**Automatic door leaf sizing line**

**Who needs it and why**
- Door factories trim pressed leaves on all four sides. Two people now lift leaves of up to 100 kg on to a saw and off again.
- We want a saw that sizes a leaf on four sides, with a gantry loader at each end, run by one operator.

**Work to be done**
- Finished leaves: 1,700 to 2,700 mm long, 600 to 1,100 wide, 30 to 50 thick, up to 100 kg. 5 mm comes off each edge.
- One leaf every 75 seconds.
- Size within ±0.5 mm; no chipped edges on veneer or laminate.
- Leaves lie flat on pallets, from 150 to 1,100 mm above the floor.

**Site**
- Floor space 12 x 6.5 m, ceiling 2.8 m, total mass at most 6.5 t.
- 380 V three-phase, connected load at most 51 kW; air at 6 bar; dust duct of 150 mm.
- Two shifts a day in wood dust.
- The site supplies an interlocked fence. Electrics to IEC 60204-1, with a category 1 emergency stop.

**Business**
- 20 lines a year.
- Factory cost at most €70,000 a line.
- Our trade is steel fabrication and machine building. The largest milling table takes work 2.5 m long; anything longer is machined outside. There is no budget for moulds or casting patterns.

---

### What the leaf asks for

A raw leaf measures up to 2,710 x 1,110 mm. At a feed of 20 m/min, a 3 mm kerf through 50 mm removes 3 x 50 x 333 = 50 cm³/s. At an assumed 80 J/cm³ that is 4 kW, so each main blade gets a 5.5 kW motor. Its 8.8 N·m at a radius of 150 mm is only 59 N at the rim. Moving masses therefore size the axes, not cutting.

### Four cuts within 12 metres

Ripping in one saw and crosscutting in a second adds at least another leaf length. I hold the leaf still instead and move a bridge over it. Two rip heads cut both long edges in one pass; one crosscut head then cuts each end.

A second crosscut head would save a few seconds, but with its scorer and two servos it adds 5.5 + 1.1 + 3 = 9.6 kW. The connected load is already 51 kW, and the head costs money, so one does both ends.

The bridge must start with the rip scorers on one end of the longest leaf and finish with the crosscut blade on the other: 3,703 mm of travel. The bed gives 3,715 and is 4,300 long. With two roller tables of 2,660 and gaps of 320, the row is 10,260 long; the portal feet make it 10,760.

Pallets at the ends of the row would add two leaf lengths. They stand in front of the roller tables, and the gantries travel across the line.

### Lifting under a 2.8 metre ceiling

A rigid mast with 1,200 mm of stroke would rise well above 3 m from a runway at 2 m. A strap on a drum carries the load instead, and a double scissor only guides it. The sponge grippers reach from 130 to 1,330 mm above the floor.

Gripper, leaf and part of the scissor weigh about 200 kg: 1,960 N x 0.087 m = 171 N·m at the drum. The worm gearmotor gives 290 and has a brake. For travel, 350 kg at 1 m/s² plus rolling drag needs about 400 N; the belt drive gives 1,700.

The runway beams are I-sections 166 high, welded from flats so that the webs are drilled first. Half of 350 kg at the middle of 5,350 mm gives 1,720 x 5,350 / 4 / 140,700 = 16 MPa. Their own weight adds 5; even S235 yields only at 235.

Posts and portal beams are 200 x 200 x 4 tube. A wide-flange section of the same height weighs 37 kg/m more, or 0.9 t over 24 m, which would break the 6.5 t limit.

### Holding and locating the leaf

Raised belts bring the leaf to a pop-up stop, then drop 25 mm and leave it on two tables. Air through the pads floats it while cylinders push it against its datum. Then vacuum holds it. The six pads enclose 0.21 m²; at 0.6 bar that is 12.6 kN. All six lie under the shortest leaf.

The front table is fixed and the rear one moves 500 mm, which covers widths from 600 to 1,100. An offcut belt lies under each long cut, 70 mm below the leaf.

### A bridge that stays straight

The bridge beam is a 240 x 300 x 6 tube between two plate columns. Three heads of 320 kg in all, at mid-span, bend it 3,139 x 1,790³ / (48 x 210,000 x 86.1 million) = 0.02 mm.

Bridge and heads weigh about 850 kg; 2 m/s² takes 1,700 N. Each side has a 7.2 N·m servo, a 10:1 reducer and a pinion of radius 31.8 mm, which give 2,000 N after losses. The 1,700 N act about 0.6 m above blocks 250 mm apart, which shifts 2 kN on to each block at one end; with a quarter of the weight, each of these size 35 blocks carries about 4 kN, of the 50 or so that such blocks are rated for. The racks' teeth point down, out of the dust.

Ball screws move the heads sideways. At 1 m/s a lead of 20 needs 3,000 rpm, at which a screw 1,740 long would whip. The two long screws have a lead of 50 and turn at 1,200 rpm. That is still too fast: a core of about 22 allows some 1,100, so their drives must be limited to 0.9 m/s. They give 800 N; a unit of 110 kg at 3 m/s² needs 330. The lifts have a lead of 5, 8,000 N and a brake, for a head and slide of about 0.7 kN. The rear table's screw gives 2,000 N for some 400 N.

Ahead of each blade a scorer cuts the face 2 mm deep, so that veneer does not chip. It floats on an air cylinder and a shoe, and so follows the leaf's thickness.

### A bed longer than our milling table

Milling a 4.3 m bed elsewhere costs money and transport on every line. Instead, only four slim steel bars go out to be ground: two for the bridge rails and two for the racks. The rack bars are welded on. Jack screws level the rail bars on the welded bed, screws hold them, and 3 mm of epoxy grout fills the gap. The bridge beam is 1,790 long and fits our mill, so its rail seats are milled after welding.

### Making twenty a year

Without patterns or moulds, frames are sawn tube and laser-cut plate, welded. Covers, troughs and cabinets are bent sheet, with inside radii equal to the sheet's thickness. Saddles, slides and head plates are milled from aluminium plate, to keep the moving heads light. Drums and cross shafts are turned from C45. Vacuum pads and rest strips are phenolic laminate; the crosscut blade may score the strips. Motors, guides, screws, racks, cylinders, gripper bars and roller ends are bought.

### Leads, hoses and stopping

Motor and encoder leads run uncut from the bed through a cable chain behind it to each motor on the bridge. Each gantry has its own chain and cabinet. Three 100 mm dust hoses meet in a manifold on the bridge, with a 150 mm outlet. Two fans blow filtered air into the bed's electrical and pump bays.

On an emergency stop the safety relays have the drives braked first; delayed contacts then remove power. A check valve on each gripper's tank keeps a lifted leaf held.

### Building and servicing it

The bed is welded, painted and fitted with its electrics and pumps. Rail seats, rails and racks follow, then the tables. The columns go on their blocks, the beam drops between them, and the heads are hung. Roller tables and pedestal come next, then the portals, the runways with their carriages, and the grippers.

A roller drops out downwards once the chain is opened and the roller's two end spacers are removed. Belts, chains and rack mesh have screws or slots for adjustment, and the manifold has a cleaning hatch.

### Check against the brief

- **Leaf sizes:** met; the tables set exactly 600 to 1,100, and bridge travel just covers 2,700. The trim of 5 mm is missed at 1,100 wide: the rear blade's travel ends 1.5 mm short, so 3.5 mm comes off the front edge and 6.5 off the rear. The stop collar on its screw must move out by 2.5 mm, so that the nut stays 1 mm clear of it in the cut; this still leaves 2.5 mm between saddle and column.
- **100 kg:** met by hoist and travel drive. Gripper hold is to be tested: at 0.5 bar a 600 mm leaf covers twelve openings of 80 x 40, which hold 1.9 kN against 1 kN. Vacuum lifting asks for twice the load, so the tank's vacuum switch must block lifting below 0.6 bar: 12 x 80 x 40 x 0.06 = 2,304 N. The test must show that the tank reaches this with the other twelve openings uncovered, and must include a loss of air.
- **75 seconds:** to be tested. I estimate 8 s in, 5 to locate, 10 to rip, 16 to crosscut and 6 out, 45 in all. A gantry needs about 32.
- **±0.5 mm and clean edges:** to be tested.
- **Pallet heights:** met; a 50 mm leaf lifts to 1,280 mm.
- **Space:** met, at 10.76 x 5.9 m over the conduits and 2.47 m to the signal lamps.
- **Mass:** met by estimate, 5.8 t; to be weighed.
- **Supply:** met at 380 V, 6 bar and a 150 mm outlet. The outlet travels with the bridge, and its hose to the site's duct has still to be chosen. The connected load just misses: the motors take 50.8 kW, and the fans and 24 V units bring it slightly over 51. The three lift servos must shrink from 1.5 to 1 kW each; the motors then take 49.3 kW, and the lifts still have several times the force they need. The 80 A main breaker relies on the drives not all running at full load together, so their highest joint current must be worked out before release.
- **Two shifts in dust, and IEC 60204-1:** to be tested.
- **€70,000:** not costed; parts and labour must be priced first. The single crosscut head, grouted seats, stock tube and bought units serve it.
- **One operator, 20 lines a year:** not shown; the operator's tasks must be timed and our shop hours per line added up.

These weak spots remain:

- On the longest leaf the rip scorers reach the end only with the bridge about 3 mm from its buffers, and the leading crosscut stops 8.5 mm short of those at the other end, so both approaches are slow.
- The widest raw leaf has only 22 mm of play between the open pegs of the infeed table. Floor stops must be added to hold its pallet and stack within 11 mm.
- The front portals are 2,720 wide inside, so pallets of the longest leaves must come in from the line's ends. The buyer has yet to say whether there is room for that.
- Strips from the leaf's ends have no belt of their own and must be cleared by hand, with the line stopped. They need a chute or belt, unless the buyer agrees to the stops.
- Belts, chains and scissors are open, so the line may run only inside its fence.

The model that follows doesn't yet have the moved stop collar, the 0.6 bar limit, the smaller lift servos, the slower long screws, the outlet's hose, the floor stops or a way out for end strips. All but the collar hold up release for building; the collar can be set at assembly.

design.py (build123d, millimetres) builds the pieces and their assembly, and ends with product, the parts list, where each made piece names the folder of its shop programs. Its other words: bodies: what moves as one, the first standing still; joins: how the copies of a body hold; joints: a tree, each at 0 in the pose drawn; stops: copies that meet at the end of a range; loops: pins that close a linkage; couples: gears, screws, belts and cables; springs: their two ends; cables: drawn only; order: each copy with the way it comes from, and how far; show: about six seconds of the product at work; stands: false if it is held, hung or bolted down; mounted: what a wall, door or bench holds; yearly: how many are made in a year; spec: the ratings, loads, sizes and flows of such a product; drives: what moves each axis; tools: tool points with their payload. Part 1 of 7:

FILE: design.py
"""Door leaf sizing line: a three-head four-side saw between two roller tables and two gantry loaders."""
import math
from contextlib import contextmanager

from build123d import *


RIGHT, BACK, UP = Vector(1, 0, 0), Vector(0, 1, 0), Vector(0, 0, 1)
LEFT, FRONT, DOWN = -RIGHT, -BACK, -UP

STEEL, STRONG_STEEL, SHEET_STEEL, SHAFT_STEEL = "mild steel S235", "structural steel S355", "steel DC01", "steel C45"
ALUMINIUM, PROFILE_ALLOY, ACETAL, PHENOLIC = "aluminium 6061-T6", "aluminium 6063-T6", "acetal (POM)", "phenolic laminate"
WHITE, GREY, RED, BLUE, NAVY = "#e9e9ec paint", "#c3c4c6 paint", "#a3242c paint", "#3f83b8 paint", "#174a7e paint"
BLACK, BLACK_PLASTIC, YELLOW, ZINC, BRIGHT, SATIN = "#1b1b1d paint", "black plastic", "#e3a526 plastic", "zinc steel", "steel", "aluminium"

# ---- Standard parts
PITCH = {3: 0.5, 4: 0.7, 5: 0.8, 6: 1, 8: 1.25, 10: 1.5, 12: 1.75, 16: 2, 20: 2.5, 24: 3}
CLEAR = {3: 3.4, 4: 4.5, 5: 5.5, 6: 6.6, 8: 9, 10: 11, 12: 13.5, 16: 17.5}
CAP_HEAD = {3: 5.5, 4: 7, 5: 8.5, 6: 10, 8: 13, 10: 16, 12: 18, 16: 24}
BUTTON_HEAD = {4: (7.6, 2.2), 5: (9.5, 2.75), 6: (10.5, 3.3), 8: (14, 4.4)}
HEXAGON = {8: (13, 5.3, 6.8), 10: (16, 6.4, 8.4), 12: (18, 7.5, 10.8), 16: (24, 10, 14.8)}  # across flats, head, nut
WASHER = {6: (6.4, 12, 1.6), 8: (8.4, 16, 1.6), 10: (10.5, 20, 2), 12: (13, 24, 2.5)}
KEY = {14: (5, 2.3), 20: (6, 2.8), 22: (6, 2.8), 25: (8, 3.3), 30: (8, 3.3), 35: (10, 3.3), 40: (12, 3.3)}  # DIN 6885: width, depth in the hub
RIVET_HOLE, RIVET_LENGTH = {4: 6.1, 5: 7.1, 6: 9.1}, {4: 10, 5: 12, 6: 14}  # rivet nuts, for walls thinner than their screw
THROUGH = 1200
SLIP = 0.04  # comes off a shaft that slides into a hub

# ---- Shared by all stations
PASS_LINE = 890  # top of the rollers and raised belts
# Finished leaves are 1700 to 2700 long, 600 to 1100 wide and 30 to 50 thick, and weigh up to 100 kg.
DATUM_Y, TRIM = -530, 5  # front edge of a finished leaf; what comes off each edge
SKIN = 2  # covers and panels
PROFILE, PROFILE_CORE, T_SLOT = 60, 16, 8  # slotted aluminium profile
PEG_D, PEG_H, PEG_SINK, PEG_LEAD = 30, 70, 22, 4
SENSOR_D, SENSOR_PITCH, SENSOR_TAIL, SENSOR_PLUG_H = 18, 1, 42, 48
LIMIT_LENGTH, LIMIT_GAP, FLAG = 85, 4, (200, 50, 8)  # inductive switch, and the steel flag that marks the last of a travel
FLAG_SHIFT = FLAG[0] / 2 - 20  # so it covers the buffer's stroke too
BOARD, BOARD_HOLES, BOARD_TERMINALS, SENSOR_TERMINALS, STANDOFF_H = (100, 70, 1.6), (90, 60), (43, 28), (6, 12, -2), 8
SMALL_GROMMET, GROMMET, LARGE_GROMMET, TRUNK_GROMMET = 12, 42, 50, 90  # their holes
CABINET_FAN, BED_FAN = (120, 38, 105), (280, 80, 208.6)  # side, depth, hole pitch
DEVICE_EAR, DEVICE_FOOT, EARTH_H = 14, 4, 16
CLIP_W, CLIP_T, CLIP_EAR = 14, 2, 12
INVERTER, SUPPLY, CONTACTOR, SAFETY_RELAY = (130, 90, 150), (110, 55, 115), (90, 55, 95), (100, 25, 115)

# ---- Gantry; x from the middle of its runway
RUNWAY_X, RUNWAY_OFFSET = 3880, 100  # from the saw's middle; outboard of the portals' middle
FRONT_Y, REAR_Y, FRONT_SPAN, REAR_SPAN = -3950, 1400, 2920, 1900
POST, POST_LENGTH, PAD_T, CAP_T = (200, 200, 4), 1695, 15, 5
FOOT, ANCHOR_PITCH = 280, 232
FLANGE, FLANGE_BOLTS = (230, 300), (140, 252)
PORTAL_Z = 3 * PAD_T + POST_LENGTH + POST[1] / 2
SEAT, SEAT_T, SEAT_BOLTS, SEAT_BOLT_Y = (210, (-85, 150)), 10, 160, 125
FASCIA, CONDUIT_CLIPS = (1080, 215, 3), (3, 260, -1180)
RUNWAY_Z = PORTAL_Z + POST[1] / 2 + SEAT_T + PAD_T
RUNWAY_ENDS, GAUGE = (-4045, 1655), 800
I_FLANGE, I_WEB = (100, 8), (150, 6)
TRACK_Z = RUNWAY_Z + I_FLANGE[1]
WEB_Z = TRACK_Z + I_WEB[0] / 2
RUNWAY_TOP = TRACK_Z + I_WEB[0] + I_FLANGE[1]
WEB_IN, WEB_OUT = (GAUGE - I_WEB[1]) / 2, (GAUGE + I_WEB[1]) / 2
TIE, TIE_END, TIE_BOLTS = (80, 140, 5), (80, 146, 12), 80
TIE_YS = (RUNWAY_ENDS[0] + TIE[0] / 2, RUNWAY_ENDS[1] - TIE[0] / 2)
TIE_HALF = WEB_IN - TIE_END[2]
END_COVER, END_COVER_SCREWS = (900, 160, 3), (700, 80)
BELT_X, TRAVEL_PULLEY_D, TRAVEL_BELT = -120, 100, (30, 4)  # HTD 8M, 40 teeth
PILLOW_H, PILLOW_BOLTS, PILLOW_FOOT = 42.9, 121, (165, 48, 17)  # UCP206
PILLOW_X, PILLOW_PAD = 275, (170, 50, 20)
SHAFT_Y, IDLER_Y = TIE_YS[1] - TIE[0] / 2 - PILLOW_PAD[2] - PILLOW_H, TIE_YS[0] + 115
CROSS_SHAFT = ((30 - SLIP, 85), (40 - SLIP, 510), (30 - SLIP, 42))
CROSS_SHAFT_X, SHAFT_KEY = -340, (12, 8, 40)
WORM_BOLTS = 72
CARRIAGE, CARRIAGE_Z = (674, 760, 12), RUNWAY_Z + 2
DECK_Z = CARRIAGE_Z + CARRIAGE[2]
CHEEK, CHEEK_X = (20, 740, 60), 322
WHEEL_D, WHEELBASE, FLANGE_PLAY = 80, 620, 1.5
COUNTER_D, COUNTER_PLAY, COUNTER_LUG, COUNTER_X = 40, 0.5, (40, 65, 45), 305  # rollers under the flanges keep the wheels down
TRAVEL_SWITCH, HOIST_SWITCH = (-100, DECK_Z + 30), (-142, -60)  # y and z in the right cheek; x and y over the upper rung
BUFFER_H, BUFFER_Z, BUFFER_PLATE_T = 30, DECK_Z + 35, 12
TRAVEL_ENDS, LOADER_Y, UNLOADER_Y = (-3100, 250), -2870, 200
CLAMP, CLAMP_SCREWS, CLAMP_Y, BELT_CHANNEL = (70, 120, 15), (48, 80), 250, 32
DRUM_D, DRUM_RIM, DRUM_W = 145, 220, 66
STRAP_T, STRAP_TURNS = 3, 4.25  # a strap 50 wide; two turns stay on the drum at the lowest point
STRAP_ROOM = 20  # from the plumb strap to the end of its slot, for the gripper's sway
STRAP_PIN, STRAP_PIN_R, STRAP_POCKET = (12, 65), 56, (51, 36, 44, 8.5)  # the pocket's length, width, floor and corners
HOIST_H, HOIST_X, HOIST_FEET, HOIST_SHAFT_D = 100, 38, (90, 236), 35
HOIST_Y = -(DRUM_D + STRAP_T) / 2 - STRAP_TURNS * STRAP_T
LIFT_RANGE = (-80, 1120)
ARM, ARM_SECTION, ARM_TILT = 900, (40, 15), 12  # between its end pins; its slope as drawn
ARM_RUN, ARM_RISE = ARM * math.cos(math.radians(ARM_TILT)), ARM * math.sin(math.radians(ARM_TILT))
PIVOT_X, PIVOT_DROP, PIN_D, SHOULDER, ARM_GAP = -300, 60, 16, 16, 0.7  # a bushed eye floats 0.3 each way on its pin's shoulder
ARM_YS = tuple(140 + k * (ARM_SECTION[1] + ARM_GAP) for k in range(3))  # inner faces of the three layers
RUNG, RUNG_AT = (60, 30, 3), 160  # box tubes keep the scissor square when the carriage brakes
SLOT_ENDS, SLOT_RIM = (195, 600), 36
PIVOT_BUSH, TRACK_ROLLER = (18, 26, 0.4), (32, 13.8)  # seat, flange and its thickness; diameter and width
LIFT_PLATE, LIFT_RIB, LIFT_RIB_X, SLOT_WASHER = (680, 660, 8), (8, 510, 50), 45, (40, 5)  # ribs and washers
LIFT_Z = CARRIAGE_Z - 2 * PIVOT_DROP - 2 * ARM_RISE  # top of the lift plate
GRIPPER, GRIPPER_BOLTS_X = (1700, 600), 280
BAR, BAR_X, BAR_CAP, SPONGE_T = (130, 1100, 55), 650, 40, 20
STEM_D, STEM_FLOAT, BUSH_D, BUSH_LENGTH, BUSH_COLLAR, SPRING_SEAT = 16, 30, 25, 20, (50, 20), (38, 5)
STEM_SPRING = {"wire": 2, "outer": 24, "active_coils": 10, "free_length": 85, "fitted_length": 75}
BUSH_NOSE = (19.5, STEM_SPRING["fitted_length"] - STEM_FLOAT)  # guides the spring and stops the bar
STEM_LENGTH = STEM_SPRING["fitted_length"] + SPRING_SEAT[1] + PROFILE + BUSH_COLLAR[1]
TANK, TANK_FEET, TANK_AT = (130, 420), 460, (-20, 250)
MAST, MAST_X, MAST_H, MAST_ARM = (60, 60, 3), 265, 290, 350
CHAIN_X, CHAIN_W, CHAIN_H, CHAIN_R, CHAIN_FIXED_Y = 512, 113, 40, 125, -230
CHAIN_BEND_Y = -2260  # with the carriage at y = 0
TROUGH, TROUGH_LENGTH, TROUGH_T = (124, 24), 1850, 3  # the chain has 2.5 of room on each side
CHAIN_Z = RUNWAY_Z + TROUGH_T + CHAIN_H / 2
DUCT, DUCT_ENDS = (60, 80, 2), (-890, 640)
CABINET, CABINET_AT, CABINET_WALL, CABINET_LAP = (290, 960, 320), (600, 1130), 100, 20
OUTRIGGER, OUTRIGGER_YS = (330, 60, 10), (-380, 120)
BUTTON_BOX, BUTTON_BOX_Z = (150, 280, 90), 1300
CABINET_INSIDE = CABINET[1] / 2 - SKIN - 0.5
RESISTOR = (165, 40, 40)
GANTRY_DEVICES = (
    *(("Inverter", INVERTER, 0, y) for y in (330, 220)), *(("Braking resistor", RESISTOR, 0, y) for y in (65, 10)),
    ("Motor starter", CONTACTOR, 0, -60), ("Power supply", SUPPLY, 0, -130), ("Safety relay", SAFETY_RELAY, 0, -190))
GANTRY_BOARD_Y = -260

LAMP_AT, EYE_H, STEM_THREADS = (60, -400), 40, (18, 22)
FAN_Z, CABINET_VENTS_Y = 220, -385  # cooling air
CABINET_EARTH, TIE_EARTH_X, CARRIAGE_EARTH, STACK_SENSOR = (-105, -60), 130, (285, -150), (-150, -230)
DROP_AT, CONDUIT_X, CABINET_ENTRIES = (235, -250), 620, (90, 36)  # where cables pass the carriage, the front beam and the cabinet
BELT_SEAT_H = WEB_Z - TRAVEL_PULLEY_D / 2 - DECK_Z
TRAVEL_REACH = WEB_IN - FLAG[2] - LIMIT_GAP - CHEEK_X + CHEEK[0] / 2
HOIST_REACH = round(CARRIAGE[2] + PIVOT_DROP + RUNG_AT * (ARM_RISE + LIFT_RANGE[0] / 2) / ARM - RUNG[1] / 2) - 9  # it trips 10 above the highest lift
TRAVEL_MOTOR = "worm gear motor 380 V 1.5 kW, 10:1, with brake and multi-turn absolute encoder"
HOIST_MOTOR = "worm gear motor size 90, 380 V 1.5 kW, 40:1, with brake and multi-turn absolute encoder"
COUNTER_ROLLER = "track roller 40 x 45 with needle bearings and M16 stud"
SPONGE_BAR = "sponge vacuum gripper bar 130 x 1180 with a check valve for each cell"


# ---- Roller table; x from its middle, and toward the saw where a side matters
TABLE_X, TABLE = 3800, (2660, 1320)
SIDE_RAIL_T, SIDE_RAIL_ZS, SIDE_RAIL_LIPS = 4, (795, 900), (30, 50)
ROLLERS, ROLLER_PITCH, ROLLER, AXLE_D = 11, 255, (60, 2, 1200), 15
ROLLER_Z = PASS_LINE - ROLLER[0] / 2
CHAIN_Y, SPROCKET_SEAT, SPROCKET_TEETH = -620, 45, 14  # roller chain 08B
AXLE_SPACER = (20, 27)  # with these out, a roller passes between the rails' lower lips with 1 to spare at each end
AXLE_HALF = TABLE[1] / 2 - SIDE_RAIL_T - AXLE_SPACER[1]
ROLLER_DRIVE, CHAIN_IDLER_D, IDLER_SLOT_ZS, IDLER_LUG_T = (3.5 * ROLLER_PITCH, 700), 60, (710, 780), 10
CHAIN_IDLERS = ((-90, 780), (ROLLER_DRIVE[0] - 85, 767), (ROLLER_DRIVE[0] + 85, 720))  # support, snub and tensioner: 135 degrees of wrap, 3 pitches of take-up
LEG_X, LEG_TUBE, LEG_T, LEG_FOOT, LEG_Z = 1290, (60, 60, 3), 3, 700, 60
LEG_OUTLINE = ((635, 90), (635, 150), (400, 540), (400, 735))  # y and z of its edge
STRETCHER, STRETCHER_YS, STRETCHER_Z = (60, 100, 3), (-500, 70, 290), 125
MEMBER, TABLE_EARTH_Y = (60, 40, 3), -430
MEMBER_Z = SIDE_RAIL_ZS[0] - MEMBER[1] / 2
ALIGNER_X, SENSOR_BAR_X, TABLE_SENSORS = 1.5 * ROLLER_PITCH, 2.5 * ROLLER_PITCH, (4, 220)
ALIGNER_ENDS, ALIGNER_H, ALIGNER_STROKE, PUSHER_Y = (-600, 608), 50, 900, 592
DATUM_PEG_Y = DATUM_Y - TRIM - 20 - PEG_D / 2  # the saw's front pushers move the leaf the last 20; open, the pegs stand 1132 apart
ROLLER_MOTOR = "worm gear motor 380 V 0.75 kW, 6.6:1"
ALIGNER = "rodless pneumatic cylinder 32 x 900 with end switches"
ROLLER_ENDS = "conveyor roller end with sealed ball bearing 6202, plain or with sprocket 08B x 14"


# ---- Guides, screws, servos and cylinders of the saw
GUIDE = {25: (23, 22, 6, 48, 84, 36, 35), 35: (34, 29, 8, 70, 112, 55, 50)}  # rail: width, height, screw; block: width, length, height, hole pitch
BED_RAIL, WIDTH_RAIL, CROSS_RAIL, LIFT_RAIL = (4280, 54, 80), (780, 13, 60), (1780, 30, 60), (340, 6, 60)  # length, screws, pitch
SERVO, SERVO_PILOT, SERVO_CIRCLE, SERVO_SHAFT, SERVO_FLANGE = 130, 110, 145, (22, 52), 12  # 130 servo flange
SERVO_LENGTHS = (168, 202)  # without and with a brake
BELL_H, THRUST, BEARING_NUT_H, SCREW_END = 105, (20, 47, 20.6), 9.6, 17  # bearing 3204
BELL_BORE = 42
THRUST_SHIM = (BELL_BORE, 46.9, 0.5)  # peeled until the bell housing nips the outer ring by 0.01 to 0.04
COUPLING_Z = THRUST[2] + BEARING_NUT_H
SCREW_D, SCREW_H, NUT_D, NUT_FACE, NUT_CIRCLE, NUT_BOLTS = 25, 34, 40, 32, 51, 54  # ball screw 25 with a DIN 69051 nut
SHORT_SCREW, LONG_SCREW, LIFT_SCREW, NUT_ENDS = 805, 1740, 305, (-22, 30)
SUPPORT, SUPPORT_BOLTS = (58, 54, 20), 40
CYLINDER, CYLINDER_PLATE, STROKE, FLOAT_STROKE = (112, 48, 85), 12, 25, 40  # guided cylinder 32
CYLINDER_TOP = CYLINDER[2] + CYLINDER_PLATE
RAM, RAM_SINK, STOP_STROKE = (148, 64, 90), 4, 50  # guided cylinder 50 of the pushers and stops
RAM_TOP = RAM[2] + CYLINDER_PLATE
# Stroke, and rated and peak force at 6 bar; a scorer is lifted by the ring side.
CYLINDER_DRIVES = {"Cylinder": (STROKE, 430, 480), "Float cylinder": (FLOAT_STROKE, 325, 360), "Pusher cylinder": (STROKE, 1060, 1180), "Stop cylinder": (STOP_STROKE, 1060, 1180)}
SERVO_MOTOR = "AC servo motor 380 V 1.5 kW, 7.2 N m, absolute encoder"
BRAKE_SERVO = SERVO_MOTOR + ", 24 V brake"
GUIDED_CYLINDER, FLOAT_CYLINDER = (f"guided pneumatic cylinder 32 x {stroke} with end switches" for stroke in (STROKE, FLOAT_STROKE))
PUSHER_CYLINDER, STOP_CYLINDER = (f"guided pneumatic cylinder 50 x {stroke} with end switches" for stroke in (STROKE, STOP_STROKE))
FAST_SCREW, STEEP_SCREW, FINE_SCREW = (f"ball screw 25 x {lead} with flanged nut" for lead in (20, 50, 5))
# Nut, lead, rated force and speed; the long screws would whip at 1500 rpm, and turn at 1200.
SCREW_DRIVES = {"Short screw": ("Ball nut", 20, 2000, 1000), "Long screw": ("Steep nut", 50, 800, 1000), "Lift screw": ("Lift nut", 5, 8000, 167)}

# ---- Saw bed
BED, BED_ZS, BED_TUBE, BED_END_T = (4300, 1700), (40, 660), (120, 120, 8), 10
BED_HALF, BED_Y, BED_INSIDE = BED[0] / 2 - BED_END_T, (BED[1] - BED_TUBE[0]) / 2, BED[1] / 2 - BED_TUBE[0]
BAY, BED_POST, RIB_T = 1360, (200, 120, 6), 10
SILL_Z, LINTEL_Z = BED_ZS[0] + BED_TUBE[1], BED_ZS[1] - BED_TUBE[1]
BED_FEET_XS, BED_FOOT, BED_FOOT_Y = (-1950, -BAY / 2, BAY / 2, 1950), (190, 190, 20), 890
PANEL, PANEL_SCREWS = (1230, (156, 596)), (77, (290, 500))
POST_STRIP_W, STRIP_SCREWS, FOOT_PAD = BAY - PANEL[0] - 6, (38, (190, 575)), (8, 112)
CROSS_MEMBER, CROSS_TOP, CROSS_SEAT, DECK_T, FLOOR = (120, 80, 6), 620, (50, 14), 3, (1120, 1540, 5)
RAIL_SEAT, RACK_SEAT = (60, 14.8), (9.8, 28)  # ground from 15 and 10
RACK_SEAT_RISE = 5  # its middle above the rack's screws, so that the pinion's teeth pass under it
GROUT_T, SEAT_SCREWS, SEAT_SINK, SEAT_JACK_Y = 3, (14, 320), 19, 23
BED_RAIL_Z = BED_ZS[1] + GROUT_T + RAIL_SEAT[1]
RACK, RACK_X, RACK_SCREWS, PITCH_Z = (4000, 24, 22), -100, (32, 125), 608  # module 2
BUFFER_AT, BUFFER_EAR_ZS = (902, 600), (516, 636)
BED_FAN_AT, MAIN_SWITCH, MAIN_SWITCH_AT, BED_EARTH = (-340, 345), (70, 80), (450, 460), (-450, -30)
FILTER, FILTER_AT = (200, 30, 180), (-540, -480)  # outlet in the floor of the control bay: side, depth, hole pitch
VALVE_COVER, REGULATOR, REGULATOR_X, REGULATOR_YS = ((-2140, -1640), (-700, -345), 705), (40, 45), -2105, (3, 120, -520)
SERVO_DRIVE, SAW_INVERTER, CONTROLLER, VALVES = (300, 200, 200), (220, 150, 190), (180, 110, 90), (300, 110, 65)
BREAKER_PITCH = 54  # three poles
CONTROL_BREAKERS, DRIVE_BREAKERS, MOTOR_BREAKERS = ((90, count * BREAKER_PITCH + 20, 75) for count in (4, 5, 8))
BED_DEVICES = (
    ("Control breakers", CONTROL_BREAKERS, -20, -520), ("Drive breakers", DRIVE_BREAKERS, -20, -200), ("Motor breakers", MOTOR_BREAKERS, -20, 280),
    *(("Servo drive", SERVO_DRIVE, 300, y) for y in (-560, -320)), *(("Saw inverter", SAW_INVERTER, 300, y) for y in (-80, 110, 300)),
    ("Inverter", INVERTER, 300, 470), *(("Inverter", INVERTER, -300, y) for y in (610, 490, 370, 250, 130)),
    ("Contactor", CONTACTOR, -300, -30), *(("Motor starter", CONTACTOR, -300, y) for y in (-110, -190)),
    ("Power supply", SUPPLY, -300, -280), ("Safety relay", SAFETY_RELAY, -300, -360), ("Controller", CONTROLLER, -300, -470))
BED_BOARD_AT, VALVES_AT = (-300, -610), (-1910, -520)
VALVE_LAYOUT = (("Valve manifold", VALVES, *VALVES_AT),)
DECK_HOLE_X, RISER_X, SUCTION_X = -1700, 240, 285  # where cables and hoses come up through the deck
END_ENTRIES, POST_ENTRY = ((450, 560), 260), (-40, 235)
BED_CHAIN, BED_TROUGH_X = (-50, 1170, 420), 2330  # fixed end, bend, and moving end on the bridge
TROUGH_SPACER, BED_TROUGH_Z = 8, 115
BED_CHAIN_W, BED_TROUGH_W, CHAIN_LANE = 228, 239, 11  # 200 x 22 inside, a third full
BED_CHAIN_Y = (BED[1] + BED_TROUGH_W) / 2 + TROUGH_SPACER
PUMP, PUMP_X, PUMP_FEET, PUMP_FLOOR_T = (300, 720, 330), 330, (260, 420), 8
VACUUM_VALVE, NIPPLE = (110, 70, 100), (20, 1.5, 30)
VACUUM_VALVES = tuple(("Vacuum valve", VACUUM_VALVE, out * PUMP_X - 135, -520 - out * 50) for out in (-1, 1))

# ---- Vacuum tables and belts; y outward from each table's beam
SEAT_Z = CROSS_TOP + CROSS_SEAT[1]
SADDLE_Z, TABLE_SADDLE = SEAT_Z + GUIDE[25][5], (130, 20)
TABLE_BEAM, TABLE_BEAM_HALF = (80, 160, 6), 2080
BEAM_FOOT_Z = SADDLE_Z + TABLE_SADDLE[1]
PAD_Z = BEAM_FOOT_Z + TABLE_BEAM[1]
TABLE_YS, EDGE_YS, OFFCUT_YS = {-1: -270, 1: 260}, {-1: 260, 1: 160}, {-1: 275, 1: 180}  # front and rear: the beam; from it the cut line and the offcut belt
WIDTH_RANGE, WIDTH_RAIL_Y, WIDTH_BLOCKS, PACKER_BOLTS = (-350, 150), 320, (75, 245), (100, 350)
WIDTH_SCREW, WIDTH_NUT_Y, WIDTH_ARM_T, MOTOR_PLATE_T = (135, -255, 582), 85, 12, 20
WIDTH_ARM_X = WIDTH_SCREW[0] + NUT_FACE  # beside the screw, so that the deck can cover that
PADS, VACUUM_PAD = ((1000, 640), (420, 500), (-90, 500)), (100, 20)  # x and length, all under the shortest leaf; width and thickness
SEAL, SEAL_H, PAD_SINK = (6, 5.5, 10), 8, 13  # groove and its distance from the edge; the cord, which the leaf squeezes by 31 %; counterbores
REST, REST_XS = (520, 60), {-1: (-1400, -870, 1800), 1: (-870,)}  # wear strips: the crosscut blade scores them 2 deep, 3 above their screws
BELT_PULLEY, CONVEYOR_BELT, BELT_CHEEK_T, BRACKET = (80, 58), (56, 3), 10, (120, 6)
FEED_ENDS, OFFCUT_ENDS, FEED_Y, FEED_LIFT_XS = (-1750, 2010), (-1575, 2010), 85, (-1360, -500, 500, 1360)
FEED_Z = PASS_LINE - BELT_PULLEY[0] / 2 - CONVEYOR_BELT[1]
OFFCUT_Z, FEED_BASE_Z, WEAR_TAPE_T = FEED_Z - 90, 775, 1
PROFILE_RISE, PROFILE_GAP = (BELT_PULLEY[0] - PROFILE) / 2 - WEAR_TAPE_T, 85  # above the pulleys' axes; from them to its ends
TAKE_UP, JACK_AT, JACK_BLOCK, JACK_SCREW = 35, 280, (40, 16, 45), (120, 7, -5)  # each way from 0.5 % of stretch; the screw's length, y and z
OFFCUT_GUIDE, GUIDE_SCREWS = (3300, 3, 80), (4, 1000)  # keeps a falling strip on the belt
BELT_GEARBOX, BELT_GEARBOX_BOLTS, CHEEK_SCREWS, CHEEK_TAIL = 76, 58, 135, 85
STOP_X, STOP_Z, STOP_PEG_H, STOP_SEAT = 1355, 714, 45, (100, 12, 90)  # its peg stands 9 under the pads, or 21 over the belts
STOP_Y = TABLE_YS[-1] + (TABLE_BEAM[0] + RAM[1]) / 2 + STOP_SEAT[1]
CREEP_SENSOR, SENSOR_LUG = (950, -190, 800), (80, 65, 12)  # slows the belts to 150 mm/s before the stop
PUSHER_XS = (-240, 1100)  # either side of the longest leaf's middle, and between the shortest leaf's crosscuts
PUSHER_Z, PUSHER_POST, PUSHER_FACE = 850, (110, 20), (20, 12)  # the face's thickness and counterbores
FACE_SLEEVE = (8.4, 10.8, PUSHER_FACE[0] - PUSHER_FACE[1])  # takes the screw's preload off the acetal
LOCATOR_Y, LOCATOR_ENDS, LOCATOR_X, LOCATOR_STROKE, LOCATOR_H, LOCATOR_BRACKET_T = -185, (-1520, 60), -1420, 1050, 60, 8
SPIRAL, SPIRAL_CLIP_X = (23, 48), 210  # the locator finger's spiral hose: turns and mean diameter, 415 long when closed; its fixed end
BELT_MOTOR = "right-angle gear motor 380 V 0.4 kW, 18:1"
LOCATOR = "ball screw linear actuator, stroke 1050, with 400 W servo motor"

OFFCUT_BRACKETS, OFFCUT_ARM_X = (BAY - sum(OFFCUT_ENDS) / 2,), sum(OFFCUT_ENDS) - BAY  # on the last saddle, and on an arm clear of the take-up

# ---- Bridge; x from the middle of its beam, drawn for the rear side
BRIDGE_X = -560
BEAM, BEAM_Z, BEAM_END_T, BEAM_BOLTS = (240, 300, 6), 1380, 20, (120, 200)
COLUMN_Y, COLUMN_T, COLUMN_OUT, SHELL_T = 895, 15, 1000, 4
SKIRT_XS, SKIRT_ZS, FLARE_X, NECK_Z = (-150, 355), (470, 680), 330, 1195
FOOT_Z, COLUMN_FOOT, BED_BLOCKS = BED_RAIL_Z + GUIDE[35][5], (350, 755, 19), (-60, 190)
PINION_X, PINION_D, REDUCER_BOLTS, REDUCER_PILOT, REDUCER_INPUT = -85, 63.66, 90, 80, (90, -66)
MESH_SET, MESH_LUG, MESH_LUG_Z = 1.5, (40, 40, 12), 490  # a jack screw lifts the pinion into mesh, so far each way
BRIDGE_SWITCH, BED_FLAG_Y = (110, 698), 830  # in the rear column; its flags stand on the bed beside the rail
BRIDGE_REACH = COLUMN_Y - BED_FLAG_Y - FLAG[2] - LIMIT_GAP
DRIVE_COVER_Y, COVER_PLAY = 1050, 0.6
BRIDGE_RANGE = (BUFFER_H - BED_HALF - SKIRT_XS[0] - BRIDGE_X, BED_HALF - BUFFER_H - SKIRT_XS[1] - BRIDGE_X)
CROSS_RAIL_Z, CROSS_SCREW_Z, RISER = 125, 66, 30
SLIDE_W, SLIDE_T, CROSS_BLOCKS, LIFT_RAIL_X, CHANNEL = 240, 20, 150, 80, 90
SADDLE_YS, SLIDE_YS, LIFT_BLOCKS, LIFT_NUT = (-154, 190), (-255, 75), (-58, 30), -14  # heights from the beam's middle
SADDLE_BACK = RISER + GUIDE[25][5]  # these three from the beam's face
SADDLE_FRONT = SADDLE_BACK + SLIDE_T + RISER
SLIDE_FRONT = SADDLE_FRONT + GUIDE[25][5] + SLIDE_T
HEAD_RANGE, FRONT_RIP_RANGE, REAR_RIP_RANGE, CROSSCUT_RANGE = (-45, 105), (-30, 570), (-450, 150), (-1215, 235)
HOOP, HOOP_XS, HOOP_TOP, HOOP_ARM, HOOP_ARM_Z = (80, 40, 3), (-550, 905), 1140, (15, 80), 680
HOOP_SCREWS, HOOP_SENSORS = ((-132, -88), (280, 335)), (-840, -160, 840)
RECEIVER, RECEIVER_CLAMPS = (70, (-190, 790)), (-120, 720)
MANIFOLD_X, MANIFOLD_ZS, MANIFOLD = -46, (1935, 2110), ((430, -300), (430, 50), (300, 460))
MANIFOLD_T, MANIFOLD_POST, POST_AT, POST_BASE = 3, (110, 110, 3), (40, 60), (150, 200, 10)
HOSE_D, HOSE_OUTSIDE, HOSE_PORTS, SPIGOT_H, OUTLET_D = 100, 114, ((200, 5), (325, 5), (-400, -120)), 50, 150  # the rip ports lie between the travels of their lift servos
INLET_H, HOSE_CLIP = 32, (118, 16)  # the inlets end 6 above the lift servos
HATCH, HATCH_X = (425, 170, 22), 14
OILER_AT, SWITCHES_AT, LID_CLIP_Y, OUTLET_CUFF = (-58, -110), ((-380, -100), (283, -100)), 80, (146, 174, 30)  # the cuff is stretched on
GLANDS = {"front rip": (44, -420), "rear rip": (44, 330), "crosscut": (-60, 215)}
JUNCTION_BOX, JUNCTION_Z, BEAM_WAY_Z, BRIDGE_EARTH = (120, 96, 90), 1280, 1410, (50, 90)
SCORER_VALVES, SCORER_VALVES_X, SCORER_VALVES_Z, VALVE_WAY_Z, COLUMN_LANES = (110, 90, 55), 45, 1120, 1000, (-68, 0, 68)
COVER_WAY_XS, COVER_WAY_Y = (-110, 55, 162, 229, 277, 325), 976  # cable holes under the drive covers
TOW = (60, 220, 8)
PENDANT, PENDANT_AT = (85, 60, 200), (-1000, 630)
REDUCER = "right-angle planetary reducer 10:1 with clamp coupling for a 130 servo"

# ---- Saw head; x toward the scorer, y from the blade toward the motors
ARBOR_Z, RIP_Y, CROSSCUT_AT = 1050, 200, (-410, 550)
BLADE, SCORER, KERF, ARBOR_D, FLANGE_T = (300, 48), (120, 20), 3, 30, 12  # diameter and teeth
SCORER_AT, SCORER_FACE = (220, -22), 22
SAW_MOTOR, MOTOR_FOOT, MOTOR_NOSE_BOLTS, MOTOR_FOOT_BOLTS = (140, 320), 75, 90, ((130, 310), 90)
HOOD = ((-175, -80), (-175, 105), (-90, 190), (150, 190), (365, 100), (365, -80))
HOOD_W, HOOD_T = 120, 10
HEAD_PLATE, HEAD_BOLTS, EDGE_BOLTS = ((80, 380), (-70, 380), 20), (90, (110, 190)), (110, 155, 200)
SHOE, SHOE_SLOT = (124, (-45, 130), 18), (98, 10)
SHOE_SOLE, SHOE_NOSE, SHOE_SLOPE = (-60, 55), 40, 30  # at the float's end the nose is still 5 above the thickest leaf
SHOE_TIP = SHOE_SOLE[1] + SHOE_NOSE / math.tan(math.radians(SHOE_SLOPE))
SCORE, SCORER_SHIM, SCORER_DOWEL, SCORER_DOWEL_Y = 3.2, 1, (5, 16), 14  # the score is wider than the kerf, and shimmed into line with it
MAIN_MOTOR = "saw arbor motor 380 V 5.5 kW, 6000 rpm at 100 Hz"
SCORING_MOTOR = "scoring arbor motor 380 V 1.1 kW, 9000 rpm at 150 Hz"
LEFT_THREAD = ", left-hand thread"

# ---- Pedestal
PEDESTAL_AT, PEDESTAL_BASE, PEDESTAL_POST = (-1835, -2050), (520, 15), (120, 3)
CONSOLE, CONSOLE_W, CONSOLE_END_T = ((-190, 720), (-100, 620), (150, 620), (150, 820), (50, 820)), 360, 10
SCREEN, SCREEN_Y, BUTTONS_Y = (150, 210, 6), -40, 125
SHELF, SHELF_YS, SCANNER_Y = (100, 60, 2), (-180, 790), 330

SKIRT_SCREWS, HEAD_SCREWS, HEAD_COVER_SCREWS, LAP_SCREWS = (500, 640), (1215, 1490), (215, 350), NECK_Z - 20  # heights of the covers' screws
RECEIVER_AT, HANDSET_AT, DATA_SOCKET_AT = (-84, 5), (-50, -130), (0, -CONSOLE_W / 2, 660)
HEAD_WAY, SHELF_WAY = (110, 150), (104, 120)  # cable holes in the head cover, and between console and shelf

# ---- Cables and hoses
MAINS, POWER, BRANCH, LEAD = 26, 14, 11, 9  # with cores of 25, 6, 2.5 and 1.5 mm2, which bear 88, 37, 22 and 16 A
SIGNAL, SUCTION, AIR_MAIN, AIR_BRANCH = 6, 20, 12, 10
LOOM, LOOM_RINGS = 38, (12, 15.8)  # six leads in a ring, and the encoder leads in the gaps outside it
AIR = 6
CONDUIT, THIN_CONDUIT = 36, 26
TRUNK_Y, TRUNK_Z, TABLE_LANE = -120, 480, (124, 698)  # through the bed's ribs; beside each table's beam
DUST_HOSE, CHAIN_BLUE, AIR_TUBE, EARTH = "#c9a58c rubber", "#17427c plastic", "#20242c plastic", "#8fae2a plastic"
ARCHES = {"front rip": 290, "rear rip": 290, "crosscut": 330}  # over the beam: slack for each head's whole travel


# ---- Features, each added to the part that is being built

def pm(half, about=0):
    return about - half, about + half


def spaced(count, pitch, about=0):
    return tuple(about + (k - (count - 1) / 2) * pitch for k in range(count))


def grid(xs, ys, zs):
    """Every point with one of these x, y and z."""
    xs, ys, zs = (v if isinstance(v, tuple) else (v,) for v in (xs, ys, zs))
    return [Vector(x, y, z) for x in xs for y in ys for z in zs]


def across_y(y):
    """A sketch plane at y with coordinates x and z; it extrudes toward the front."""
    return Plane.XZ.offset(-y)


def block(xs, ys, zs, mode=Mode.ADD, r=0, along=Axis.Z):
    """A box between two x, y and z; r rounds its edges along one axis."""
    with BuildPart(mode=Mode.PRIVATE) as box:
        with Locations((sum(xs) / 2, sum(ys) / 2, sum(zs) / 2)):
            Box(*(abs(b - a) for a, b in (xs, ys, zs)))
        if r:
            fillet(box.edges().filter_by(along), r)
    add(box.part, mode=mode)


def bosses(points, d, length, way=UP, mode=Mode.ADD):
    with Locations(*[Plane(point, z_dir=way) for point in points]):
        Cylinder(d / 2, length, align=(Align.CENTER, Align.CENTER, Align.MIN), mode=mode)


def barrel(d, start, end, way=UP, mode=Mode.ADD):
    """A cylinder on an axis through the origin."""
    bosses([way * start], d, end - start, way, mode)


def holes(points, d, way=DOWN, depth=None):
    """Holes from these mouths, or through everything on their line."""
    if not depth:
        points, depth = [point - way * THROUGH for point in points], 2 * THROUGH
    bosses(points, d, depth, way, Mode.SUBTRACT)


def tapped(points, size, way=DOWN, depth=None):
    """Metric threads at their major diameter; a blind one is drilled three pitches deeper."""
    holes(points, size, way, depth)
    if depth:
        holes(points, round(size - PITCH[size] + 0.01, 1), way, depth + 3 * PITCH[size])


def plate(corners, thickness, plane=Plane.XY, r=0, mode=Mode.ADD):
    with BuildSketch(plane, mode=Mode.PRIVATE) as outline:
        Polygon(*corners, align=None)
        if r:
            fillet(outline.vertices(), r)
    extrude(outline.sketch, thickness, dir=plane.z_dir, mode=mode)


def box_tube(section, ends, way):
    """A hollow section (width, height, wall) between two places along x, y or z."""
    width, height, wall = section
    plane = Plane(way * ends[0], x_dir=BACK if way.X else RIGHT, z_dir=way)
    with BuildSketch(plane, mode=Mode.PRIVATE) as ring:
        RectangleRounded(width, height, 2 * wall)
        RectangleRounded(width - 2 * wall, height - 2 * wall, wall, mode=Mode.SUBTRACT)
    extrude(ring.sketch, ends[1] - ends[0], dir=way)


def slotted_profile(length):
    """Aluminium profile with four T-slots, centred along x."""
    half = PROFILE / 2
    with BuildSketch(Plane.YZ, mode=Mode.PRIVATE) as section:
        RectangleRounded(PROFILE, PROFILE, 3)
        RectangleRounded(PROFILE_CORE, PROFILE_CORE, 3, mode=Mode.SUBTRACT)
        with GridLocations(40, 40, 2, 2):
            RectangleRounded(13, 13, 3, mode=Mode.SUBTRACT)
        with PolarLocations(half - 2, 4):
            Rectangle(4, T_SLOT, mode=Mode.SUBTRACT)
        with PolarLocations(half - 6.5, 4):
            RectangleRounded(7, 18, 1, mode=Mode.SUBTRACT)
    extrude(section.sketch, length / 2, both=True)


def turned(half_section, way=UP):
    """Revolves corners (radius, length) about an axis through the origin."""
    side = BACK if way.X else RIGHT
    with BuildSketch(Plane((0, 0, 0), x_dir=side, z_dir=side.cross(way)), mode=Mode.PRIVATE) as half:
        Polygon(*half_section, align=None)
    revolve(half.sketch, Axis((0, 0, 0), way))


def stepped(steps, lead=0.5):
    """Half section of a shaft from z = 0 with steps (diameter, length) and chamfered ends."""
    corners, z = [], 0
    for d, length in steps:
        corners += [(d / 2, z), (d / 2, z + length)]
        z += length
    first, last = corners[0][0], corners[-1][0]
    return [(0, 0), (first - lead, 0), (first, lead), *corners[1:-1], (last, z - lead), (last - lead, z), (0, z)]


def hexagon(flats, start, end, mode=Mode.ADD):
    with BuildSketch(Plane.XY.offset(start), mode=Mode.PRIVATE) as section:
        RegularPolygon(flats / 2, 6, major_radius=False)
    extrude(section.sketch, end - start, mode=mode)


def folded(corners, flanges, t, plane=Plane.XY):
    """Bent sheet: a flat face with anticlockwise corners, and on edge k a flange whose straight legs are flanges[k], each folded up by 90 degrees."""
    r = bend_radius(t)
    plate(corners, t, plane)
    for k, legs in flanges.items():
        a, b = (plane.from_local_coords(c) for c in (corners[k], corners[(k + 1) % len(corners)]))
        along = (b - a).normalized()
        strip((0, t / 2), 0, [step for leg in legs for step in ((90, r), leg)], t, (b - a).length, Plane(b, x_dir=along.cross(plane.z_dir), z_dir=-along))


def strip(start, heading, steps, t, width, plane):
    """A bent strip along its mid-line: straight lengths, and bends (degrees to the left, inside radius)."""
    here, ahead, sides = Vector(*start), RIGHT.rotate(Axis.Z, heading), []
    rim = lambda: [here + UP.cross(ahead) * s for s in pm(t / 2)]
    sides.append(rim())
    for step in steps:
        before = rim()
        if isinstance(step, tuple):
            angle, r = step
            pivot = Axis(here + UP.cross(ahead) * math.copysign(r + t / 2, angle), UP)
            swung = lambda point, by: pivot.position + (point - pivot.position).rotate(Axis.Z, by)
            sides += [[point, swung(point, angle / 2), swung(point, angle)] for point in before]
            here, ahead = swung(here, angle), ahead.rotate(Axis.Z, angle)
        else:
            here += ahead * step
            sides += zip(before, rim())
    with BuildSketch(plane, mode=Mode.PRIVATE) as section:
        with BuildLine():
            for points in (*sides, rim()):
                Line(*points) if len(points) == 2 else ThreePointArc(*points)
        make_face()
    extrude(section.sketch, width, dir=plane.z_dir)


def band(corners, t, width, plane, r=None):
    """A bent strip whose mid-line runs through these corners."""
    r = r or bend_radius(t)
    runs = [Vector(*b) - Vector(*a) for a, b in zip(corners, corners[1:])]
    headings = [math.degrees(math.atan2(run.Y, run.X)) for run in runs]
    turns = [(b - a + 180) % 360 - 180 for a, b in zip(headings, headings[1:])]
    setbacks = [0, *((r + t / 2) * math.tan(math.radians(abs(turn) / 2)) for turn in turns), 0]
    steps = [step for k, run in enumerate(runs) for step in (run.length - setbacks[k] - setbacks[k + 1], *[(turn, r) for turn in turns[k:k + 1]])]
    strip(corners[0], headings[0], steps, t, width, plane)


def bend_radius(t):
    return t if t < 5 else 1.5 * t


def tray(xs, ys, walls, t=SKIN, plane=Plane.XY):
    """A sheet with outside sizes xs by ys, and walls of these outside heights at its front, right, back and left."""
    bend = bend_radius(t) + t
    front, right, back, left = (bend if wall else 0 for wall in walls)
    x0, x1, y0, y1 = xs[0] + left, xs[1] - right, ys[0] + front, ys[1] - back
    folded([(x0, y0), (x1, y0), (x1, y1), (x0, y1)], {k: [wall - bend] for k, wall in enumerate(walls) if wall}, t, plane)


def loop(wheels, inner, outer, width, mode=Mode.ADD):
    """A belt about y = 0 that runs anticlockwise round wheels (x, z, radius); one that it passes with its back has a negative radius."""
    with BuildSketch(Plane.XZ, mode=Mode.PRIVATE) as ring:
        for offset, how in ((outer, Mode.ADD), (inner, Mode.SUBTRACT)):
            circles = [(Vector(x, z), r + offset) for x, z, r in wheels]
            spans = []
            for (a, ra), (b, rb) in zip(circles, circles[1:] + circles[:1]):
                out = (b - a).normalized().rotate(Axis.Z, -math.degrees(math.acos((ra - rb) / (b - a).length)))
                spans.append((a + out * ra, b + out * rb))
            with BuildLine():
                for (start, end), (following, _) in zip(spans, spans[1:] + spans[:1]):
                    Line(start, end)
                    TangentArc(end, following, tangent=end - start)
            make_face(mode=how)
    extrude(ring.sketch, width / 2, both=True, mode=mode)


def keyed_shaft(d, start, end):
    """A bought unit's shaft along z, with its parallel key toward +x."""
    width, depth = KEY[d]
    barrel(d - SLIP, start, end)
    block((0, d / 2 + depth - 0.3), pm(width / 2 - 0.02), (start + 3, end - 3))


def keyway(d, start, end):
    width, depth = KEY[d]
    block((0, d / 2 + depth), pm(width / 2), (start, end), Mode.SUBTRACT)


def rotor_room(d, start, end, neck, face=0):
    """The closed room in a bought unit's case, along z, in which its moving part runs."""
    barrel(d + 0.1, start - 0.05, end + 0.05, mode=Mode.SUBTRACT)
    barrel(neck + 0.1, end, face, mode=Mode.SUBTRACT)


def rotor(d, start, end, neck, face=0):
    barrel(d, start, end)
    barrel(neck, end, face)


def finned_motor(plane, d, length):
    """A ribbed three-phase motor with its fan cowl, standing on the plane."""
    with BuildSketch(plane, mode=Mode.PRIVATE) as ribs:
        Circle(d / 2 - 10)
        with PolarLocations(d / 2 - 9, 20):
            Rectangle(14, 5)
    extrude(ribs.sketch, 0.7 * length)
    with BuildPart(mode=Mode.PRIVATE) as cowl:
        bosses([plane.origin + plane.z_dir * 0.65 * length], d, 0.35 * length, plane.z_dir)
        chamfer(cowl.edges().sort_by(Axis(plane.origin, plane.z_dir))[-1], 16)
        holes([plane.origin + plane.z_dir * length], d - 60, -plane.z_dir, 3)
    add(cowl.part)


# ---- Standard parts

def make_cap_screw(d, length):
    with BuildPart() as screw:
        turned([(0, -length), (d / 2 - 0.5, -length), (d / 2, 0.5 - length), (d / 2, 0), (CAP_HEAD[d] / 2, 0), (CAP_HEAD[d] / 2, d), (0, d)])
        hexagon(0.8 * d, 0.45 * d, d, Mode.SUBTRACT)
    return screw.part


def make_button_screw(d, length):
    head, high = BUTTON_HEAD[d]
    with BuildPart() as screw:
        turned([(0, -length), (d / 2, -length), (d / 2, 0), (head / 2, 0), (head / 2, 0.3 * high), (0.23 * head, high), (0, high)])
        hexagon(0.6 * d, 0.4 * high, high, Mode.SUBTRACT)
    return screw.part


def make_countersunk_screw(d, length):
    with BuildPart() as screw:
        turned([(0, -length), (d / 2, -length), (d / 2, -0.62 * d), (1.12 * d, 0), (0, 0)])
        hexagon(0.625 * d, -0.44 * d, 0, Mode.SUBTRACT)
    return screw.part


def make_set_screw(d, length):
    with BuildPart() as screw:
        barrel(d, -length, 0)
        hexagon(d / 2, -d / 2, 0, Mode.SUBTRACT)
    return screw.part


def make_hex_bolt(d, length):
    with BuildPart() as bolt:
        hexagon(HEXAGON[d][0], 0, HEXAGON[d][1])
        barrel(d, -length, 0)
    return bolt.part


def make_nut(d):
    with BuildPart() as nut:
        hexagon(HEXAGON[d][0], 0, HEXAGON[d][2])
        Hole(d / 2)
    return nut.part


def make_lock_nut(d):
    flats, _, high = HEXAGON[d]
    with BuildPart() as nut:
        hexagon(flats, 0, high)
        barrel(0.88 * flats, high, high + 0.3 * d)
        Hole(d / 2)
    return nut.part


def make_washer(d):
    bore, outside, thickness = WASHER[d]
    return make_ring(bore, outside, thickness)


def make_ring(bore, outside, length):
    with BuildPart() as ring:
        barrel(outside, 0, length)
        Hole(bore / 2)
    return ring.part


def make_buffer():
    with BuildPart() as buffer:
        turned([(0, -8), (4, -8), (4, 0), (20, 0), (17, BUFFER_H), (0, BUFFER_H)])
    return buffer.part


def make_sensor():
    """It looks along +z; the socket for its lead is in the threaded tail."""
    with BuildPart() as sensor:
        turned([(0, -SENSOR_TAIL), (SENSOR_D / 2, -SENSOR_TAIL), (SENSOR_D / 2, 0), (22, 0), (22, 18), (12, 26), (10, 50), (0, 50)])
        holes(grid(0, 0, -SENSOR_TAIL), 12, UP, 10)
    return sensor.part


def make_sensor_plug():
    with BuildPart() as plug:
        turned([(0, -8), (6, -8), (6, 0), (22, 0), (22, 16), (12, 24), (10, SENSOR_PLUG_H), (0, SENSOR_PLUG_H)])
    return plug.part


def make_limit_switch():
    """Its face is at the origin and looks along -z."""
    with BuildPart() as switch:
        turned(stepped(((SENSOR_D, LIMIT_LENGTH),)))
    return switch.part


def make_switch_nut():
    with BuildPart() as nut:
        hexagon(24, 0, 4)
        Hole(SENSOR_D / 2)
    return nut.part


def make_limit_flag():
    with BuildPart() as flag:
        block(pm(FLAG[0] / 2), pm(FLAG[1] / 2), (0, FLAG[2]))
    return flag.part


def make_dowel(d, length, tight=0.012):
    with BuildPart() as dowel:
        turned(stepped(((d + tight, length),), d / 10))
    return dowel.part


def make_peg(height):
    """Meets the raw edge of the leaf, as stop, datum or pusher."""
    r, seat = PEG_D / 2, height - PEG_SINK
    with BuildPart() as peg:
        turned([(5.5, 0), (r - 1, 0), (r, 1), (r, height - PEG_LEAD), (r - PEG_LEAD, height), (9, height), (9, seat), (5.5, seat)])
    return peg.part


def device_holes(size, z=0):
    return grid(pm(size[0] / 2 + DEVICE_EAR / 2), 0, z)


def layout_holes(layout, z=0):
    return [point + Vector(x, y) for _, size, x, y in layout for point in device_holes(size, z)]


def make_device(size):
    """A panel-mounted electrical unit with two ears, a terminal step and cooling slots."""
    length, width, height = size
    with BuildPart() as device:
        block(pm(length / 2), pm(width / 2), (0, height))
        block(pm(length / 2 + DEVICE_EAR), pm(width / 2), (0, DEVICE_FOOT))
        block((length / 2 - 18, length / 2), pm(width / 2 - 4), (height - 30, height), Mode.SUBTRACT)
        with Locations(*grid(spaced(4, 10, -length / 5), 0, height)):
            Box(4, width - 12, 6, mode=Mode.SUBTRACT)
        holes(device_holes(size), CLEAR[5])
    return device.part


def fan_screws(fan, z):
    return grid(pm(fan[2] / 2), pm(fan[2] / 2), z)


def make_fan(sizes):
    side, depth, _ = sizes
    with BuildPart() as fan:
        with BuildSketch():
            RectangleRounded(side, side, 6)
            Circle(side / 2 - 4, mode=Mode.SUBTRACT)
            Circle(side / 5)
            with PolarLocations(side / 3, 7):
                Rectangle(side / 3 - 4, side / 15)
        extrude(amount=depth)
        holes(fan_screws(sizes, 0), 4, UP, 12)
    return fan.part

def fan_grille(place, fan, slot, wall):
    """Slots too narrow for a finger, and the screw holes, in the wall under a fan."""
    r, pitch = fan[0] / 2 - 8, slot + max(slot / 2, wall)
    with BuildSketch(Plane(place), mode=Mode.PRIVATE) as grille:
        for y in spaced(int(2 * r / pitch), pitch):
            with Locations((0, y)):
                SlotOverall(2 * round(math.sqrt(r * r - y * y)), slot)
        with Locations(*fan_screws(fan, 0)):
            Circle(CLEAR[4] / 2)
    extrude(grille.sketch, -wall, mode=Mode.SUBTRACT)


def make_rivet_nut(d):
    with BuildPart() as nut:
        barrel(RIVET_HOLE[d] + 0.04, -RIVET_LENGTH[d], 0)  # its thin rim and the bulge behind the wall are not drawn
        Hole(d / 2)
    return nut.part


def make_earth_stud():
    with BuildPart() as stud:
        barrel(5, -5, EARTH_H)
        hexagon(10, 0, 9)
    return stud.part


def board_holes(z=0):
    return grid(pm(BOARD_HOLES[0] / 2), pm(BOARD_HOLES[1] / 2), z)


def make_sensor_board():
    with BuildPart() as board:
        block(pm(BOARD[0] / 2), pm(BOARD[1] / 2), (0, BOARD[2]))
        holes(board_holes(), 3.2)
    return board.part


def make_standoff():
    with BuildPart() as standoff:
        hexagon(5.5, 0, STANDOFF_H)
        barrel(3, -4, 0)
        holes(grid(0, 0, STANDOFF_H), 3, depth=6)
    return standoff.part


def make_button(head, height):
    with BuildPart() as button:
        turned([(0, -25), (11, -25), (11, 0), (15, 0), (15, 0.4 * height), (head / 2, 0.6 * height), (head / 2 - 3, height), (0, height)])
    return button.part


def make_grommet(hole):
    with BuildPart() as grommet:
        barrel(hole + 0.06, -hole / 6, 0)  # its barb is not drawn
        barrel(hole + 4, 0, 3)
        Hole(hole / 2 - 2)
    return grommet.part


def make_button_nut():
    with BuildPart() as nut:
        hexagon(28, 0, 6)
        Hole(11)
    return nut.part


def clip_screw(d, z):
    return Vector(0, -d / 2 - CLIP_EAR, z)


def make_cable_clip(d):
    """For a cable along x."""
    with BuildPart() as clip:
        bosses(grid(-CLIP_W / 2, 0, d / 2 + CLIP_T), d + 2 * CLIP_T - 0.5, CLIP_W, RIGHT)
        block(pm(CLIP_W / 2), (clip_screw(d, 0).Y - CLIP_W / 2, d / 4), (0, CLIP_T))
        holes(grid(0, 0, d / 2 + CLIP_T), d + 0.5, RIGHT)
        holes([clip_screw(d, 0)], CLEAR[4])
    return clip.part


# ---- Gantry: portals

def make_foot_plate():
    with BuildPart() as foot:
        block(pm(FOOT / 2), pm(FOOT / 2), (0, PAD_T), r=10)
        holes(grid(pm(ANCHOR_PITCH / 2), pm(ANCHOR_PITCH / 2), 0), 18)  # M16 floor anchors
        Hole(20)
    return foot.part


def make_post():
    with BuildPart() as post:
        box_tube(POST, (0, POST_LENGTH), UP)
    return post.part


def button_box_holes(z):
    return grid(0, pm(BUTTON_BOX[1] / 2 + 10), z)


def make_switch_post():
    with BuildPart() as post:
        box_tube(POST, (0, POST_LENGTH), UP)
        holes([Vector(POST[0] / 2, 0, BUTTON_BOX_Z - PAD_T + p.Y) for p in button_box_holes(0)], RIVET_HOLE[6], LEFT, 10)
    return post.part


def flange_bolts(z):
    return grid(pm(FLANGE_BOLTS[0] / 2), pm(FLANGE_BOLTS[1] / 2), z)


def make_post_flange():
    with BuildPart() as flange:
        block(pm(FLANGE[0] / 2), pm(FLANGE[1] / 2), (0, PAD_T), r=10)
        holes(flange_bolts(0), CLEAR[16])
        Hole(60)
    return flange.part


def fascia_screws(y):
    return grid(pm(FASCIA[0] / 2 - 25), y, pm(60))


def conduit_clips(side):
    return [at((x, side * POST[0] / 2, 0), BACK * side, LEFT * side) for x in spaced(*CONDUIT_CLIPS)]


def make_portal_beam(span):
    with BuildPart() as beam:
        box_tube(POST, pm((span + POST[0]) / 2 - CAP_T), RIGHT)
        holes(grid(pm(span / 2), 0, -POST[1] / 2), 22, UP, 10)  # vents into the posts
        if span == FRONT_SPAN:
            tapped([p + RIGHT * RUNWAY_OFFSET for p in fascia_screws(0)], 4, BACK)
            holes(grid(RUNWAY_OFFSET - CONDUIT_X, 0, 0), GROMMET, BACK)
            tapped([spot(clip, clip_screw(THIN_CONDUIT, 0)) for clip in conduit_clips(-1)], 4, BACK)
    return beam.part


def make_beam_cap():
    with BuildPart() as cap:
        block(pm(POST[0] / 2), pm(POST[1] / 2), (0, CAP_T), r=2 * POST[2])
    return cap.part


def make_fascia():
    with BuildPart() as fascia:
        block(pm(FASCIA[0] / 2), (-FASCIA[2], 0), pm(FASCIA[1] / 2, 10), r=5, along=Axis.Y)
        holes(fascia_screws(0), CLEAR[4], BACK)
    return fascia.part


def seat_bolts(z):
    return grid(pm(SEAT_BOLTS / 2), SEAT_BOLT_Y, z)


def make_runway_pad(thickness, hole):
    with BuildPart() as pad:
        block(pm(SEAT[0] / 2), SEAT[1], (0, thickness), r=8)
        holes(seat_bolts(0), hole)
    return pad.part


def make_button_box():
    width, height, depth = BUTTON_BOX
    with BuildPart() as box:
        block(pm(width / 2), pm(height / 2), (0, depth), r=6)
        block(pm(20), pm(height / 2 + 20), (0, 3))
        holes(button_box_holes(0), CLEAR[6])
    return box.part


def make_button_box_front():
    width, height, depth = BUTTON_BOX
    with BuildPart() as front:
        block(pm(width / 2 - 8), pm(height / 2 - 8), (depth, depth + 3), r=6)
        bosses(grid(pm(35), (30, 90), depth), 28, 16)
        bosses(grid(pm(35), -60, depth), 42, 34)
    return front.part


# ---- Gantry: runway

def make_runway_flange():
    with BuildPart() as flange:
        block(pm(I_FLANGE[0] / 2), RUNWAY_ENDS, (0, I_FLANGE[1]))
    return flange.part


def worm_bolts(z):
    return grid(pm(WORM_BOLTS / 2), pm(WORM_BOLTS / 2), z)


def make_runway_web(driven):
    with BuildPart() as web:
        block(pm(I_WEB[1] / 2), RUNWAY_ENDS, pm(I_WEB[0] / 2))
        holes(grid(0, TIE_YS, pm(TIE_BOLTS / 2)), CLEAR[12], RIGHT)
        if driven:
            holes([Vector(0, SHAFT_Y + p.X, p.Y) for p in worm_bolts(0)], CLEAR[8], RIGHT)
            holes(grid(0, SHAFT_Y, 0), 28, RIGHT)
    return web.part


def end_cover_screws(y):
    return grid(pm(END_COVER_SCREWS[0] / 2), y, pm(END_COVER_SCREWS[1] / 2))


def make_tie(rear):
    with BuildPart() as tie:
        box_tube(TIE, pm(TIE_HALF), RIGHT)
        if rear:
            holes(grid(TIE_EARTH_X, 0, TIE[1] / 2), 5, depth=10)
        else:
            holes(end_cover_screws(-TIE[0] / 2), 4, BACK, 10)
    return tie.part


def make_tie_end():
    with BuildPart() as end:
        block(pm(TIE_END[0] / 2), pm(TIE_END[1] / 2), (0, TIE_END[2]), r=10)
        tapped(grid(0, pm(TIE_BOLTS / 2), 0), 12)
    return end.part


def make_end_cover():
    with BuildPart() as cover:
        block(pm(END_COVER[0] / 2), (-END_COVER[2], 0), pm(END_COVER[1] / 2), r=4, along=Axis.Y)
        holes(end_cover_screws(0), CLEAR[4], BACK)
    return cover.part


def make_buffer_plate():
    """Fills the beam from flange to flange, so that a knock bends neither it nor the web."""
    with BuildPart() as stop:
        block((-25, WEB_IN - CHEEK_X), pm(I_WEB[0] / 2, WEB_Z - BUFFER_Z), pm(BUFFER_PLATE_T / 2))
        tapped(grid(0, 0, 0), 8)
    return stop.part


def make_buffer_strut():
    with BuildPart() as strut:
        block(pm(20), pm(20), (TIE_YS[0] + TIE[0] / 2 - (TRAVEL_ENDS[0] - CHEEK[1] / 2 - BUFFER_H), 0))
        tapped(grid(0, 0, 0), 8, depth=12)
    return strut.part


def make_idler_lug():
    with BuildPart() as lug:
        with BuildSketch():
            with Locations((TIE_YS[0] + TIE[0] / 2 - IDLER_Y, 0)):
                Rectangle(120, 70, align=(Align.MIN, Align.CENTER))
            SlotCenterToCenter(24, CLEAR[16], mode=Mode.SUBTRACT)  # tensions the belt
        extrude(amount=-12)
    return lug.part


def make_stud(thread, reach):
    with BuildPart() as stud:
        barrel(16, -thread, 0)
        hexagon(27, 0, 5)
        barrel(20, 5, 14)
        barrel(30, 14, reach)
    return stud.part


def stud_room(reach):
    barrel(20.1, 5, 14, mode=Mode.SUBTRACT)
    barrel(30.1, 13.95, reach + 0.05, mode=Mode.SUBTRACT)


def flanged_rim(start):
    """A toothed pulley with two rims; the teeth are left off."""
    barrel(TRAVEL_PULLEY_D, start, start + 36)
    bosses(grid(0, 0, (start, start + 34)), TRAVEL_PULLEY_D + 10, 2)


def make_travel_idler():
    with BuildPart() as idler:
        flanged_rim(7)
        stud_room(36)
    return idler.part


def make_travel_pulley():
    with BuildPart() as pulley:
        flanged_rim(0)
        barrel(64, 36, 52)
        Hole(20)
        keyway(40, 0, 52)
        holes(grid(-32, 0, 44), 8, RIGHT, 14)
    return pulley.part


def make_travel_belt():
    with BuildPart() as belt:
        loop([(y, 0, TRAVEL_PULLEY_D / 2) for y in (IDLER_Y, SHAFT_Y)], 0, TRAVEL_BELT[1], TRAVEL_BELT[0])
    return belt.part


def key_seat():
    """Where the parallel key lies in the cross shaft."""
    return Plane((15, 0, BELT_X - CROSS_SHAFT_X + 6), x_dir=UP, z_dir=RIGHT)


def make_cross_shaft():
    with BuildPart() as shaft:
        turned(stepped(CROSS_SHAFT, 1))
        with BuildSketch(key_seat()):
            SlotOverall(SHAFT_KEY[2], SHAFT_KEY[0])
        extrude(amount=SHAFT_KEY[1], mode=Mode.SUBTRACT)
    return shaft.part


def make_shaft_key():
    with BuildPart() as key:
        with BuildSketch():
            SlotOverall(SHAFT_KEY[2] - SLIP, SHAFT_KEY[0] - SLIP)
        extrude(amount=SHAFT_KEY[1])
    return key.part


def make_pillow_pad():
    length, width, thickness = PILLOW_PAD
    with BuildPart() as pad:
        block(pm(width / 2), (-thickness, 0), pm(length / 2))
        tapped(grid(0, 0, pm(PILLOW_BOLTS / 2)), 12, BACK)
    return pad.part


def make_pillow_block():
    with BuildPart() as housing:
        barrel(84, -14, 14)
        block((0, PILLOW_H), pm(34), pm(12))
        block((PILLOW_H - PILLOW_FOOT[2], PILLOW_H), pm(PILLOW_FOOT[0] / 2), pm(PILLOW_FOOT[1] / 2))
        barrel(44.1, -14, 14, mode=Mode.SUBTRACT)
        barrel(52.1, -6.05, 6.05, mode=Mode.SUBTRACT)
        holes(grid(0, pm(PILLOW_BOLTS / 2), 0), 17, RIGHT)
    return housing.part


def make_pillow_ring():
    with BuildPart() as ring:
        barrel(44, -20, 22)
        barrel(52, -6, 6)
        Hole(15)
        holes(grid(-22, 0, 17), 5, RIGHT, 9)
    return ring.part


def make_shaft_coupling():
    with BuildPart() as coupling:
        turned([(12.5, -45), (27, -45), (27, 28), (15, 28), (15, 0), (12.5, 0)])
        block(pm(1), (0, 27), (-45, 28), Mode.SUBTRACT)
        keyway(25, -45, 0)
    return coupling.part
